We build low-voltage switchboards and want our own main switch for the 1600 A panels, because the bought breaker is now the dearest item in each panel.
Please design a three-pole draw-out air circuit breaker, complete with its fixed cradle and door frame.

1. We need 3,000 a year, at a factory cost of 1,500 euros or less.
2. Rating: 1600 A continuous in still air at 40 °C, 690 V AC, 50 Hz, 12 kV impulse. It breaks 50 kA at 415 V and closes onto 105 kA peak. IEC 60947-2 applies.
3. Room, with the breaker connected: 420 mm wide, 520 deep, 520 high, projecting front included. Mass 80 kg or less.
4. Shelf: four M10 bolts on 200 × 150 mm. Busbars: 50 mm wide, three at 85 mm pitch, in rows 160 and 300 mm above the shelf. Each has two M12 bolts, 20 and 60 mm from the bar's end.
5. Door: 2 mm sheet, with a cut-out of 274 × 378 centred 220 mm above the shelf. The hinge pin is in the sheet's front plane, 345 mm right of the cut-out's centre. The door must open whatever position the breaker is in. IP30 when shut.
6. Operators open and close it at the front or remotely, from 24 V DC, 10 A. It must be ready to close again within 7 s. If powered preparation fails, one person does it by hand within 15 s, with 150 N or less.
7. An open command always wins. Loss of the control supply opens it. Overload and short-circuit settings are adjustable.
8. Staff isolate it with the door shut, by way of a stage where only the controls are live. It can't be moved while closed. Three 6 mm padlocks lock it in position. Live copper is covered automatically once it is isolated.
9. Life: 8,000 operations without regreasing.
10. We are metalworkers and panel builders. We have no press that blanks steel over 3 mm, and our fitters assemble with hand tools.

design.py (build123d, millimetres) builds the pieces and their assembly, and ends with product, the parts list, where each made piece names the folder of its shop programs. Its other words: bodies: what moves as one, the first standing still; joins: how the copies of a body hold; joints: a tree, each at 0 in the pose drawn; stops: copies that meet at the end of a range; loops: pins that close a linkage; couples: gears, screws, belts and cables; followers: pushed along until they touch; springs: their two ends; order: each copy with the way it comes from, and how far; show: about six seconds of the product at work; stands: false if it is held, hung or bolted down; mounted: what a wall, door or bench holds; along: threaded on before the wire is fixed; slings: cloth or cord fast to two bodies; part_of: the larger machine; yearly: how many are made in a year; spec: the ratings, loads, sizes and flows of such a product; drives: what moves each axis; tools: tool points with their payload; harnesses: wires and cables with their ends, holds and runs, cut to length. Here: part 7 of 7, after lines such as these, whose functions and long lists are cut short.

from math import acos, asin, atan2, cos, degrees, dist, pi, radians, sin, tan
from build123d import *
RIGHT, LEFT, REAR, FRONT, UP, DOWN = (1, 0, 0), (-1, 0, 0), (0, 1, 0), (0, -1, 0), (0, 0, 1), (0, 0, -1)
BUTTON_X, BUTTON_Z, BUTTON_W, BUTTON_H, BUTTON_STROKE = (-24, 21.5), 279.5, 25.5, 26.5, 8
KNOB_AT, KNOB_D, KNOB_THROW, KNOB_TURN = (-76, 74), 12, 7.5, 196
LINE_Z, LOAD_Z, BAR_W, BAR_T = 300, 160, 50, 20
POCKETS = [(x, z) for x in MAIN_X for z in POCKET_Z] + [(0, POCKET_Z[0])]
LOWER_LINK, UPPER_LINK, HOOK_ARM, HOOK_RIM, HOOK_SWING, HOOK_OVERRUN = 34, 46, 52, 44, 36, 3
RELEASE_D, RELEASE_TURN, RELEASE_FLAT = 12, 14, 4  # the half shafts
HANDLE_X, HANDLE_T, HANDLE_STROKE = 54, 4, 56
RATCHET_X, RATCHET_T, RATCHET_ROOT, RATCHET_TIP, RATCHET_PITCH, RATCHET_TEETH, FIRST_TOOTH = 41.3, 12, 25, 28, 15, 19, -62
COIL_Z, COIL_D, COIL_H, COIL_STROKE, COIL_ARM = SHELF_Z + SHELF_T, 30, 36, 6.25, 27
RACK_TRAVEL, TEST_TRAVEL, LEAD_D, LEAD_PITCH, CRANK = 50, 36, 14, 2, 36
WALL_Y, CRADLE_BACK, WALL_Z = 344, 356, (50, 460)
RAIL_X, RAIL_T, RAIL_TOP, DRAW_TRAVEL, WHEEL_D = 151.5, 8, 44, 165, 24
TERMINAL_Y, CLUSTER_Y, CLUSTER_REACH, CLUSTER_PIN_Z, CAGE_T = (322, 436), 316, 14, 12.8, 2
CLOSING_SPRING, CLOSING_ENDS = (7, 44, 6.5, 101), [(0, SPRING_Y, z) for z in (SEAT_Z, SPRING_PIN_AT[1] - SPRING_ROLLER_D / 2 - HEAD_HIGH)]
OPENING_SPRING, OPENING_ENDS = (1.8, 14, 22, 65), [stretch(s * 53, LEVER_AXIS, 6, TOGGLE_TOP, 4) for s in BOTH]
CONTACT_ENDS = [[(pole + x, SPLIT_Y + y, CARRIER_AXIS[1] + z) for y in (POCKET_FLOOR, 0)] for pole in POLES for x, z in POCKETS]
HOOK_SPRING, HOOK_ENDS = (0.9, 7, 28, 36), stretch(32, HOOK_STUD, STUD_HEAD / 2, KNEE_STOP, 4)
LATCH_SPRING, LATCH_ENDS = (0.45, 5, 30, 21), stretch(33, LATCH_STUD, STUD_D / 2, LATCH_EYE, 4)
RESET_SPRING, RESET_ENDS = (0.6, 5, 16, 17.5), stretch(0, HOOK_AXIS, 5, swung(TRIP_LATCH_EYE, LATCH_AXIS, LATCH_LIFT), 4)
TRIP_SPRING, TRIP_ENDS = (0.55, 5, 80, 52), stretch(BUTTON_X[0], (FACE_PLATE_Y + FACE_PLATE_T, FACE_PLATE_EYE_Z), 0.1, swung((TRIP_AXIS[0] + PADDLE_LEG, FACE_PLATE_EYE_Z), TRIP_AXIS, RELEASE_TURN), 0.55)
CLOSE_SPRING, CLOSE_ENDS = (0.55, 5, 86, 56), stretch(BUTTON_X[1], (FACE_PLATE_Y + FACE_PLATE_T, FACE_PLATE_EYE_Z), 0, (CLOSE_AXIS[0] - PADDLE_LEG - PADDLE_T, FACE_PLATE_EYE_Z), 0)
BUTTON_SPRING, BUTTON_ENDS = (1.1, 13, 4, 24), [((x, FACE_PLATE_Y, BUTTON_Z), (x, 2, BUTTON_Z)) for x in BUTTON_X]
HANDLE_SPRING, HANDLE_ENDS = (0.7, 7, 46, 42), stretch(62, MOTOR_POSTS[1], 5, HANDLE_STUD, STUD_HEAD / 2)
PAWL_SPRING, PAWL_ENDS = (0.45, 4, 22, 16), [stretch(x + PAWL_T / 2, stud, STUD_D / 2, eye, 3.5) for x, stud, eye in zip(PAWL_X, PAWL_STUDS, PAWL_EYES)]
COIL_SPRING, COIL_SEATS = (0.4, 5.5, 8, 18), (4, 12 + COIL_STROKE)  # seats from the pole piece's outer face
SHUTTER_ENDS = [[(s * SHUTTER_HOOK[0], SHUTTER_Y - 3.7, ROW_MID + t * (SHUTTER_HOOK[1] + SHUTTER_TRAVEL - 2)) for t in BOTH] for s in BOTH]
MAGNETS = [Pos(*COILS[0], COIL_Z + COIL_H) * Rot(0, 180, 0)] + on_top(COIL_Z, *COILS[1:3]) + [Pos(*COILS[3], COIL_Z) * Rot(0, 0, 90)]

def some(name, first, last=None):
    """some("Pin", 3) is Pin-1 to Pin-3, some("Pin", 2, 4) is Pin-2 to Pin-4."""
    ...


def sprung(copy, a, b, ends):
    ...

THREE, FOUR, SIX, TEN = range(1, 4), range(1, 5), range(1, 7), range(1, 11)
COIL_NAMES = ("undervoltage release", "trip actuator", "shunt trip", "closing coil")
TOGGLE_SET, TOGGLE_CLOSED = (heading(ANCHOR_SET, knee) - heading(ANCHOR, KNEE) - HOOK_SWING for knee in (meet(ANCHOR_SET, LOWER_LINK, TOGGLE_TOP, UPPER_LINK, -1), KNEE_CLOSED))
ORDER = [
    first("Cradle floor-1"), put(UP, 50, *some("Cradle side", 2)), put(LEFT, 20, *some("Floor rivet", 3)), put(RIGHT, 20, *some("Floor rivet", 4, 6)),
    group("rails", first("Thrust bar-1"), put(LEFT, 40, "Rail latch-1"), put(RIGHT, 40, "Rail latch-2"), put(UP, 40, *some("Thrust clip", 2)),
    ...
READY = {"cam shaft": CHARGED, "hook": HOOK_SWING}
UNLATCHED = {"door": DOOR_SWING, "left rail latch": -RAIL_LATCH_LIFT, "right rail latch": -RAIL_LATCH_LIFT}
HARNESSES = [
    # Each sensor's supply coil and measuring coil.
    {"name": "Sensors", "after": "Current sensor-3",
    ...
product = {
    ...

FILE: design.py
    "springs": [
        sprung("Closing spring-1", "breaker", "spring head", CLOSING_ENDS),
        *[sprung(copy, "breaker", "pole shaft", ends) for copy, ends in zip(some("Opening spring", 2), OPENING_ENDS)],
        *[sprung(f"Contact spring-{n}", f"carrier {k}", f"fingers {k}" if x else f"arcing finger {k}", CONTACT_ENDS[n - 1])
          for k in THREE for n, (x, _) in enumerate(POCKETS, len(POCKETS) * (k - 1) + 1)],
        sprung("Hook spring-1", "breaker", "hook", HOOK_ENDS),
        sprung("Latch spring-1", "breaker", "closing latch", LATCH_ENDS),
        sprung("Trip latch spring-1", "breaker", "trip latch", RESET_ENDS),
        sprung("Trip spring-1", "breaker", "trip shaft", TRIP_ENDS),
        sprung("Close spring-1", "breaker", "close shaft", CLOSE_ENDS),
        sprung("Handle spring-1", "breaker", "handle", HANDLE_ENDS),
        sprung("Pawl spring-1", "breaker", "holding pawl", PAWL_ENDS[0]),
        sprung("Pawl spring-2", "handle", "driving pawl", PAWL_ENDS[1]),
        sprung("Button spring-1", "breaker", "open button", BUTTON_ENDS[0]),
        sprung("Button spring-2", "breaker", "close button", BUTTON_ENDS[1]),
        *[sprung(copy, "breaker", name, [(place * Pos(0, 0, z)).position for z in COIL_SEATS]) for copy, name, place in zip(["Undervoltage spring-1", *some("Coil spring", 3)], COIL_NAMES, MAGNETS)],
        *[sprung(copy, "lower shutter", "upper shutter", ends) for copy, ends in zip(some("Shutter spring", 2), SHUTTER_ENDS)],
    ],
    "drives": [
        {"joint": "cam shaft", "by": ["Motor-1", "Motor shaft-1"], "rated": 14.4, "peak": 17, "speed": 67, "brake": False},
        # 2800 ampere-turns: the pull across the open gap, and as it closes.
        *[{"joint": name, "by": [f"Coil can-{k}", f"Plunger-{k}"], "rated": 24, "peak": 60, "speed": 400, "brake": False} for k, name in zip(FOUR, COIL_NAMES)],
    ],
    "order": ORDER,
    "show": [
        {"move": {"handle": HANDLE_STROKE, "cam shaft": 3 * RATCHET_PITCH}, "seconds": 0.5},
        {"move": {"handle": 0}, "seconds": 0.3},
        {"move": {**READY, "pole shaft": 0}, "seconds": 1, "steady": True},
        {"move": {"undervoltage release": COIL_STROKE, "close button": BUTTON_STROKE}, "seconds": 0.25},
        {"move": {"cam shaft": 355, "hook": HOOK_SWING, "toggle": TOGGLE_CLOSED}, "seconds": 0.25},
        {"move": {"cam shaft": 360}, "seconds": 0.05},
        {"move": {"close button": 0}, "seconds": 0.4},
        {"move": {"open button": BUTTON_STROKE}, "seconds": 0.25},
        {"move": {"hook": 14, "toggle": TOGGLE_CLOSED}, "seconds": 0.15, "steady": True},
        {"move": {"hook": 0, "toggle": 0}, "seconds": 0.1, "steady": True},
        {"move": {"knob": KNOB_TURN}, "seconds": 0.35},
        {"move": {"open button": 0, "racking nut": RACK_TRAVEL}, "seconds": 1.1, "steady": True},
        {"move": {"undervoltage release": 0, **UNLATCHED}, "seconds": 0.7},
        {"move": {"rails": DRAW_TRAVEL}, "seconds": 0.9},
    ],
    # Main supply: 690 V AC, 1600 A from the switchboard's bars. Each pole: upper terminal, cluster, line conductor, fixed contact,
    #   tips and fingers, braid and pigtail, load conductor, cluster, lower terminal.
    # Control supply: 24 V DC from the switchboard, on the terminal block; sliding contacts carry its ways to the control plug.
    #   Harness Control, fused there at 6 A: motor, 2.5 A, by the limit switch; closing coil and shunt trip, 4.7 A for 80 ms, by the first auxiliary switch and the anti-pump relay.
    #   Harness Trip unit, fused there at 2 A slow: board, 0.1 A; from the board's drivers the undervoltage release, 4 A for 80 ms and then 0.3 A,
    #   and the trip actuator, 4 A for 20 ms; the reset switch to the processor.
    # Own supply: harness Sensors, 0.2 A a pole at rated current to the board's bridges, and the measuring coils to its integrators.
    # Earth: stud on the cradle, an earth contact on each cheek, base plate, and a copper strap on to the mechanism.
    "harnesses": HARNESSES,
    "spec": {
        "volts": 690, "amps": 1600, "hz": 50, "ka": 50, "bil_kv": 12, "watts_lost": 300, "cooling": "AN", "ip": "IP30",
        "grams": 68000,
        "size": [398, 472, 472],
        # The hand on the charging lever, and 105 kA peak on a terminal's 80 mm outside the wall.
        "loads": [{"joint": "handle", "newtons": 250}, {"on": "Terminal-2", "newtons": 2100, "way": RIGHT, "at": [0, (CRADLE_BACK + TERMINAL_Y[1]) / 2, LINE_Z]}],
        "mates": [*[[name, "bar end 50"] for name in some("Terminal", 6)], ["Earth bolt-1", "stud M8"]],
        "swap": {"pull": FRONT, "grip": "Tie bar-1", "release": "left rail latch", "live": False, "tools": True},
        "work": [
            {"drive": "racking screw", "by": "hand", "out": "breaker", "travel": RACK_TRAVEL, "newtons": 1000},
            {"drive": "close button", "by": "finger", "out": "close shaft", "travel": RELEASE_TURN, "newtons": 200},
        ],
    },
}
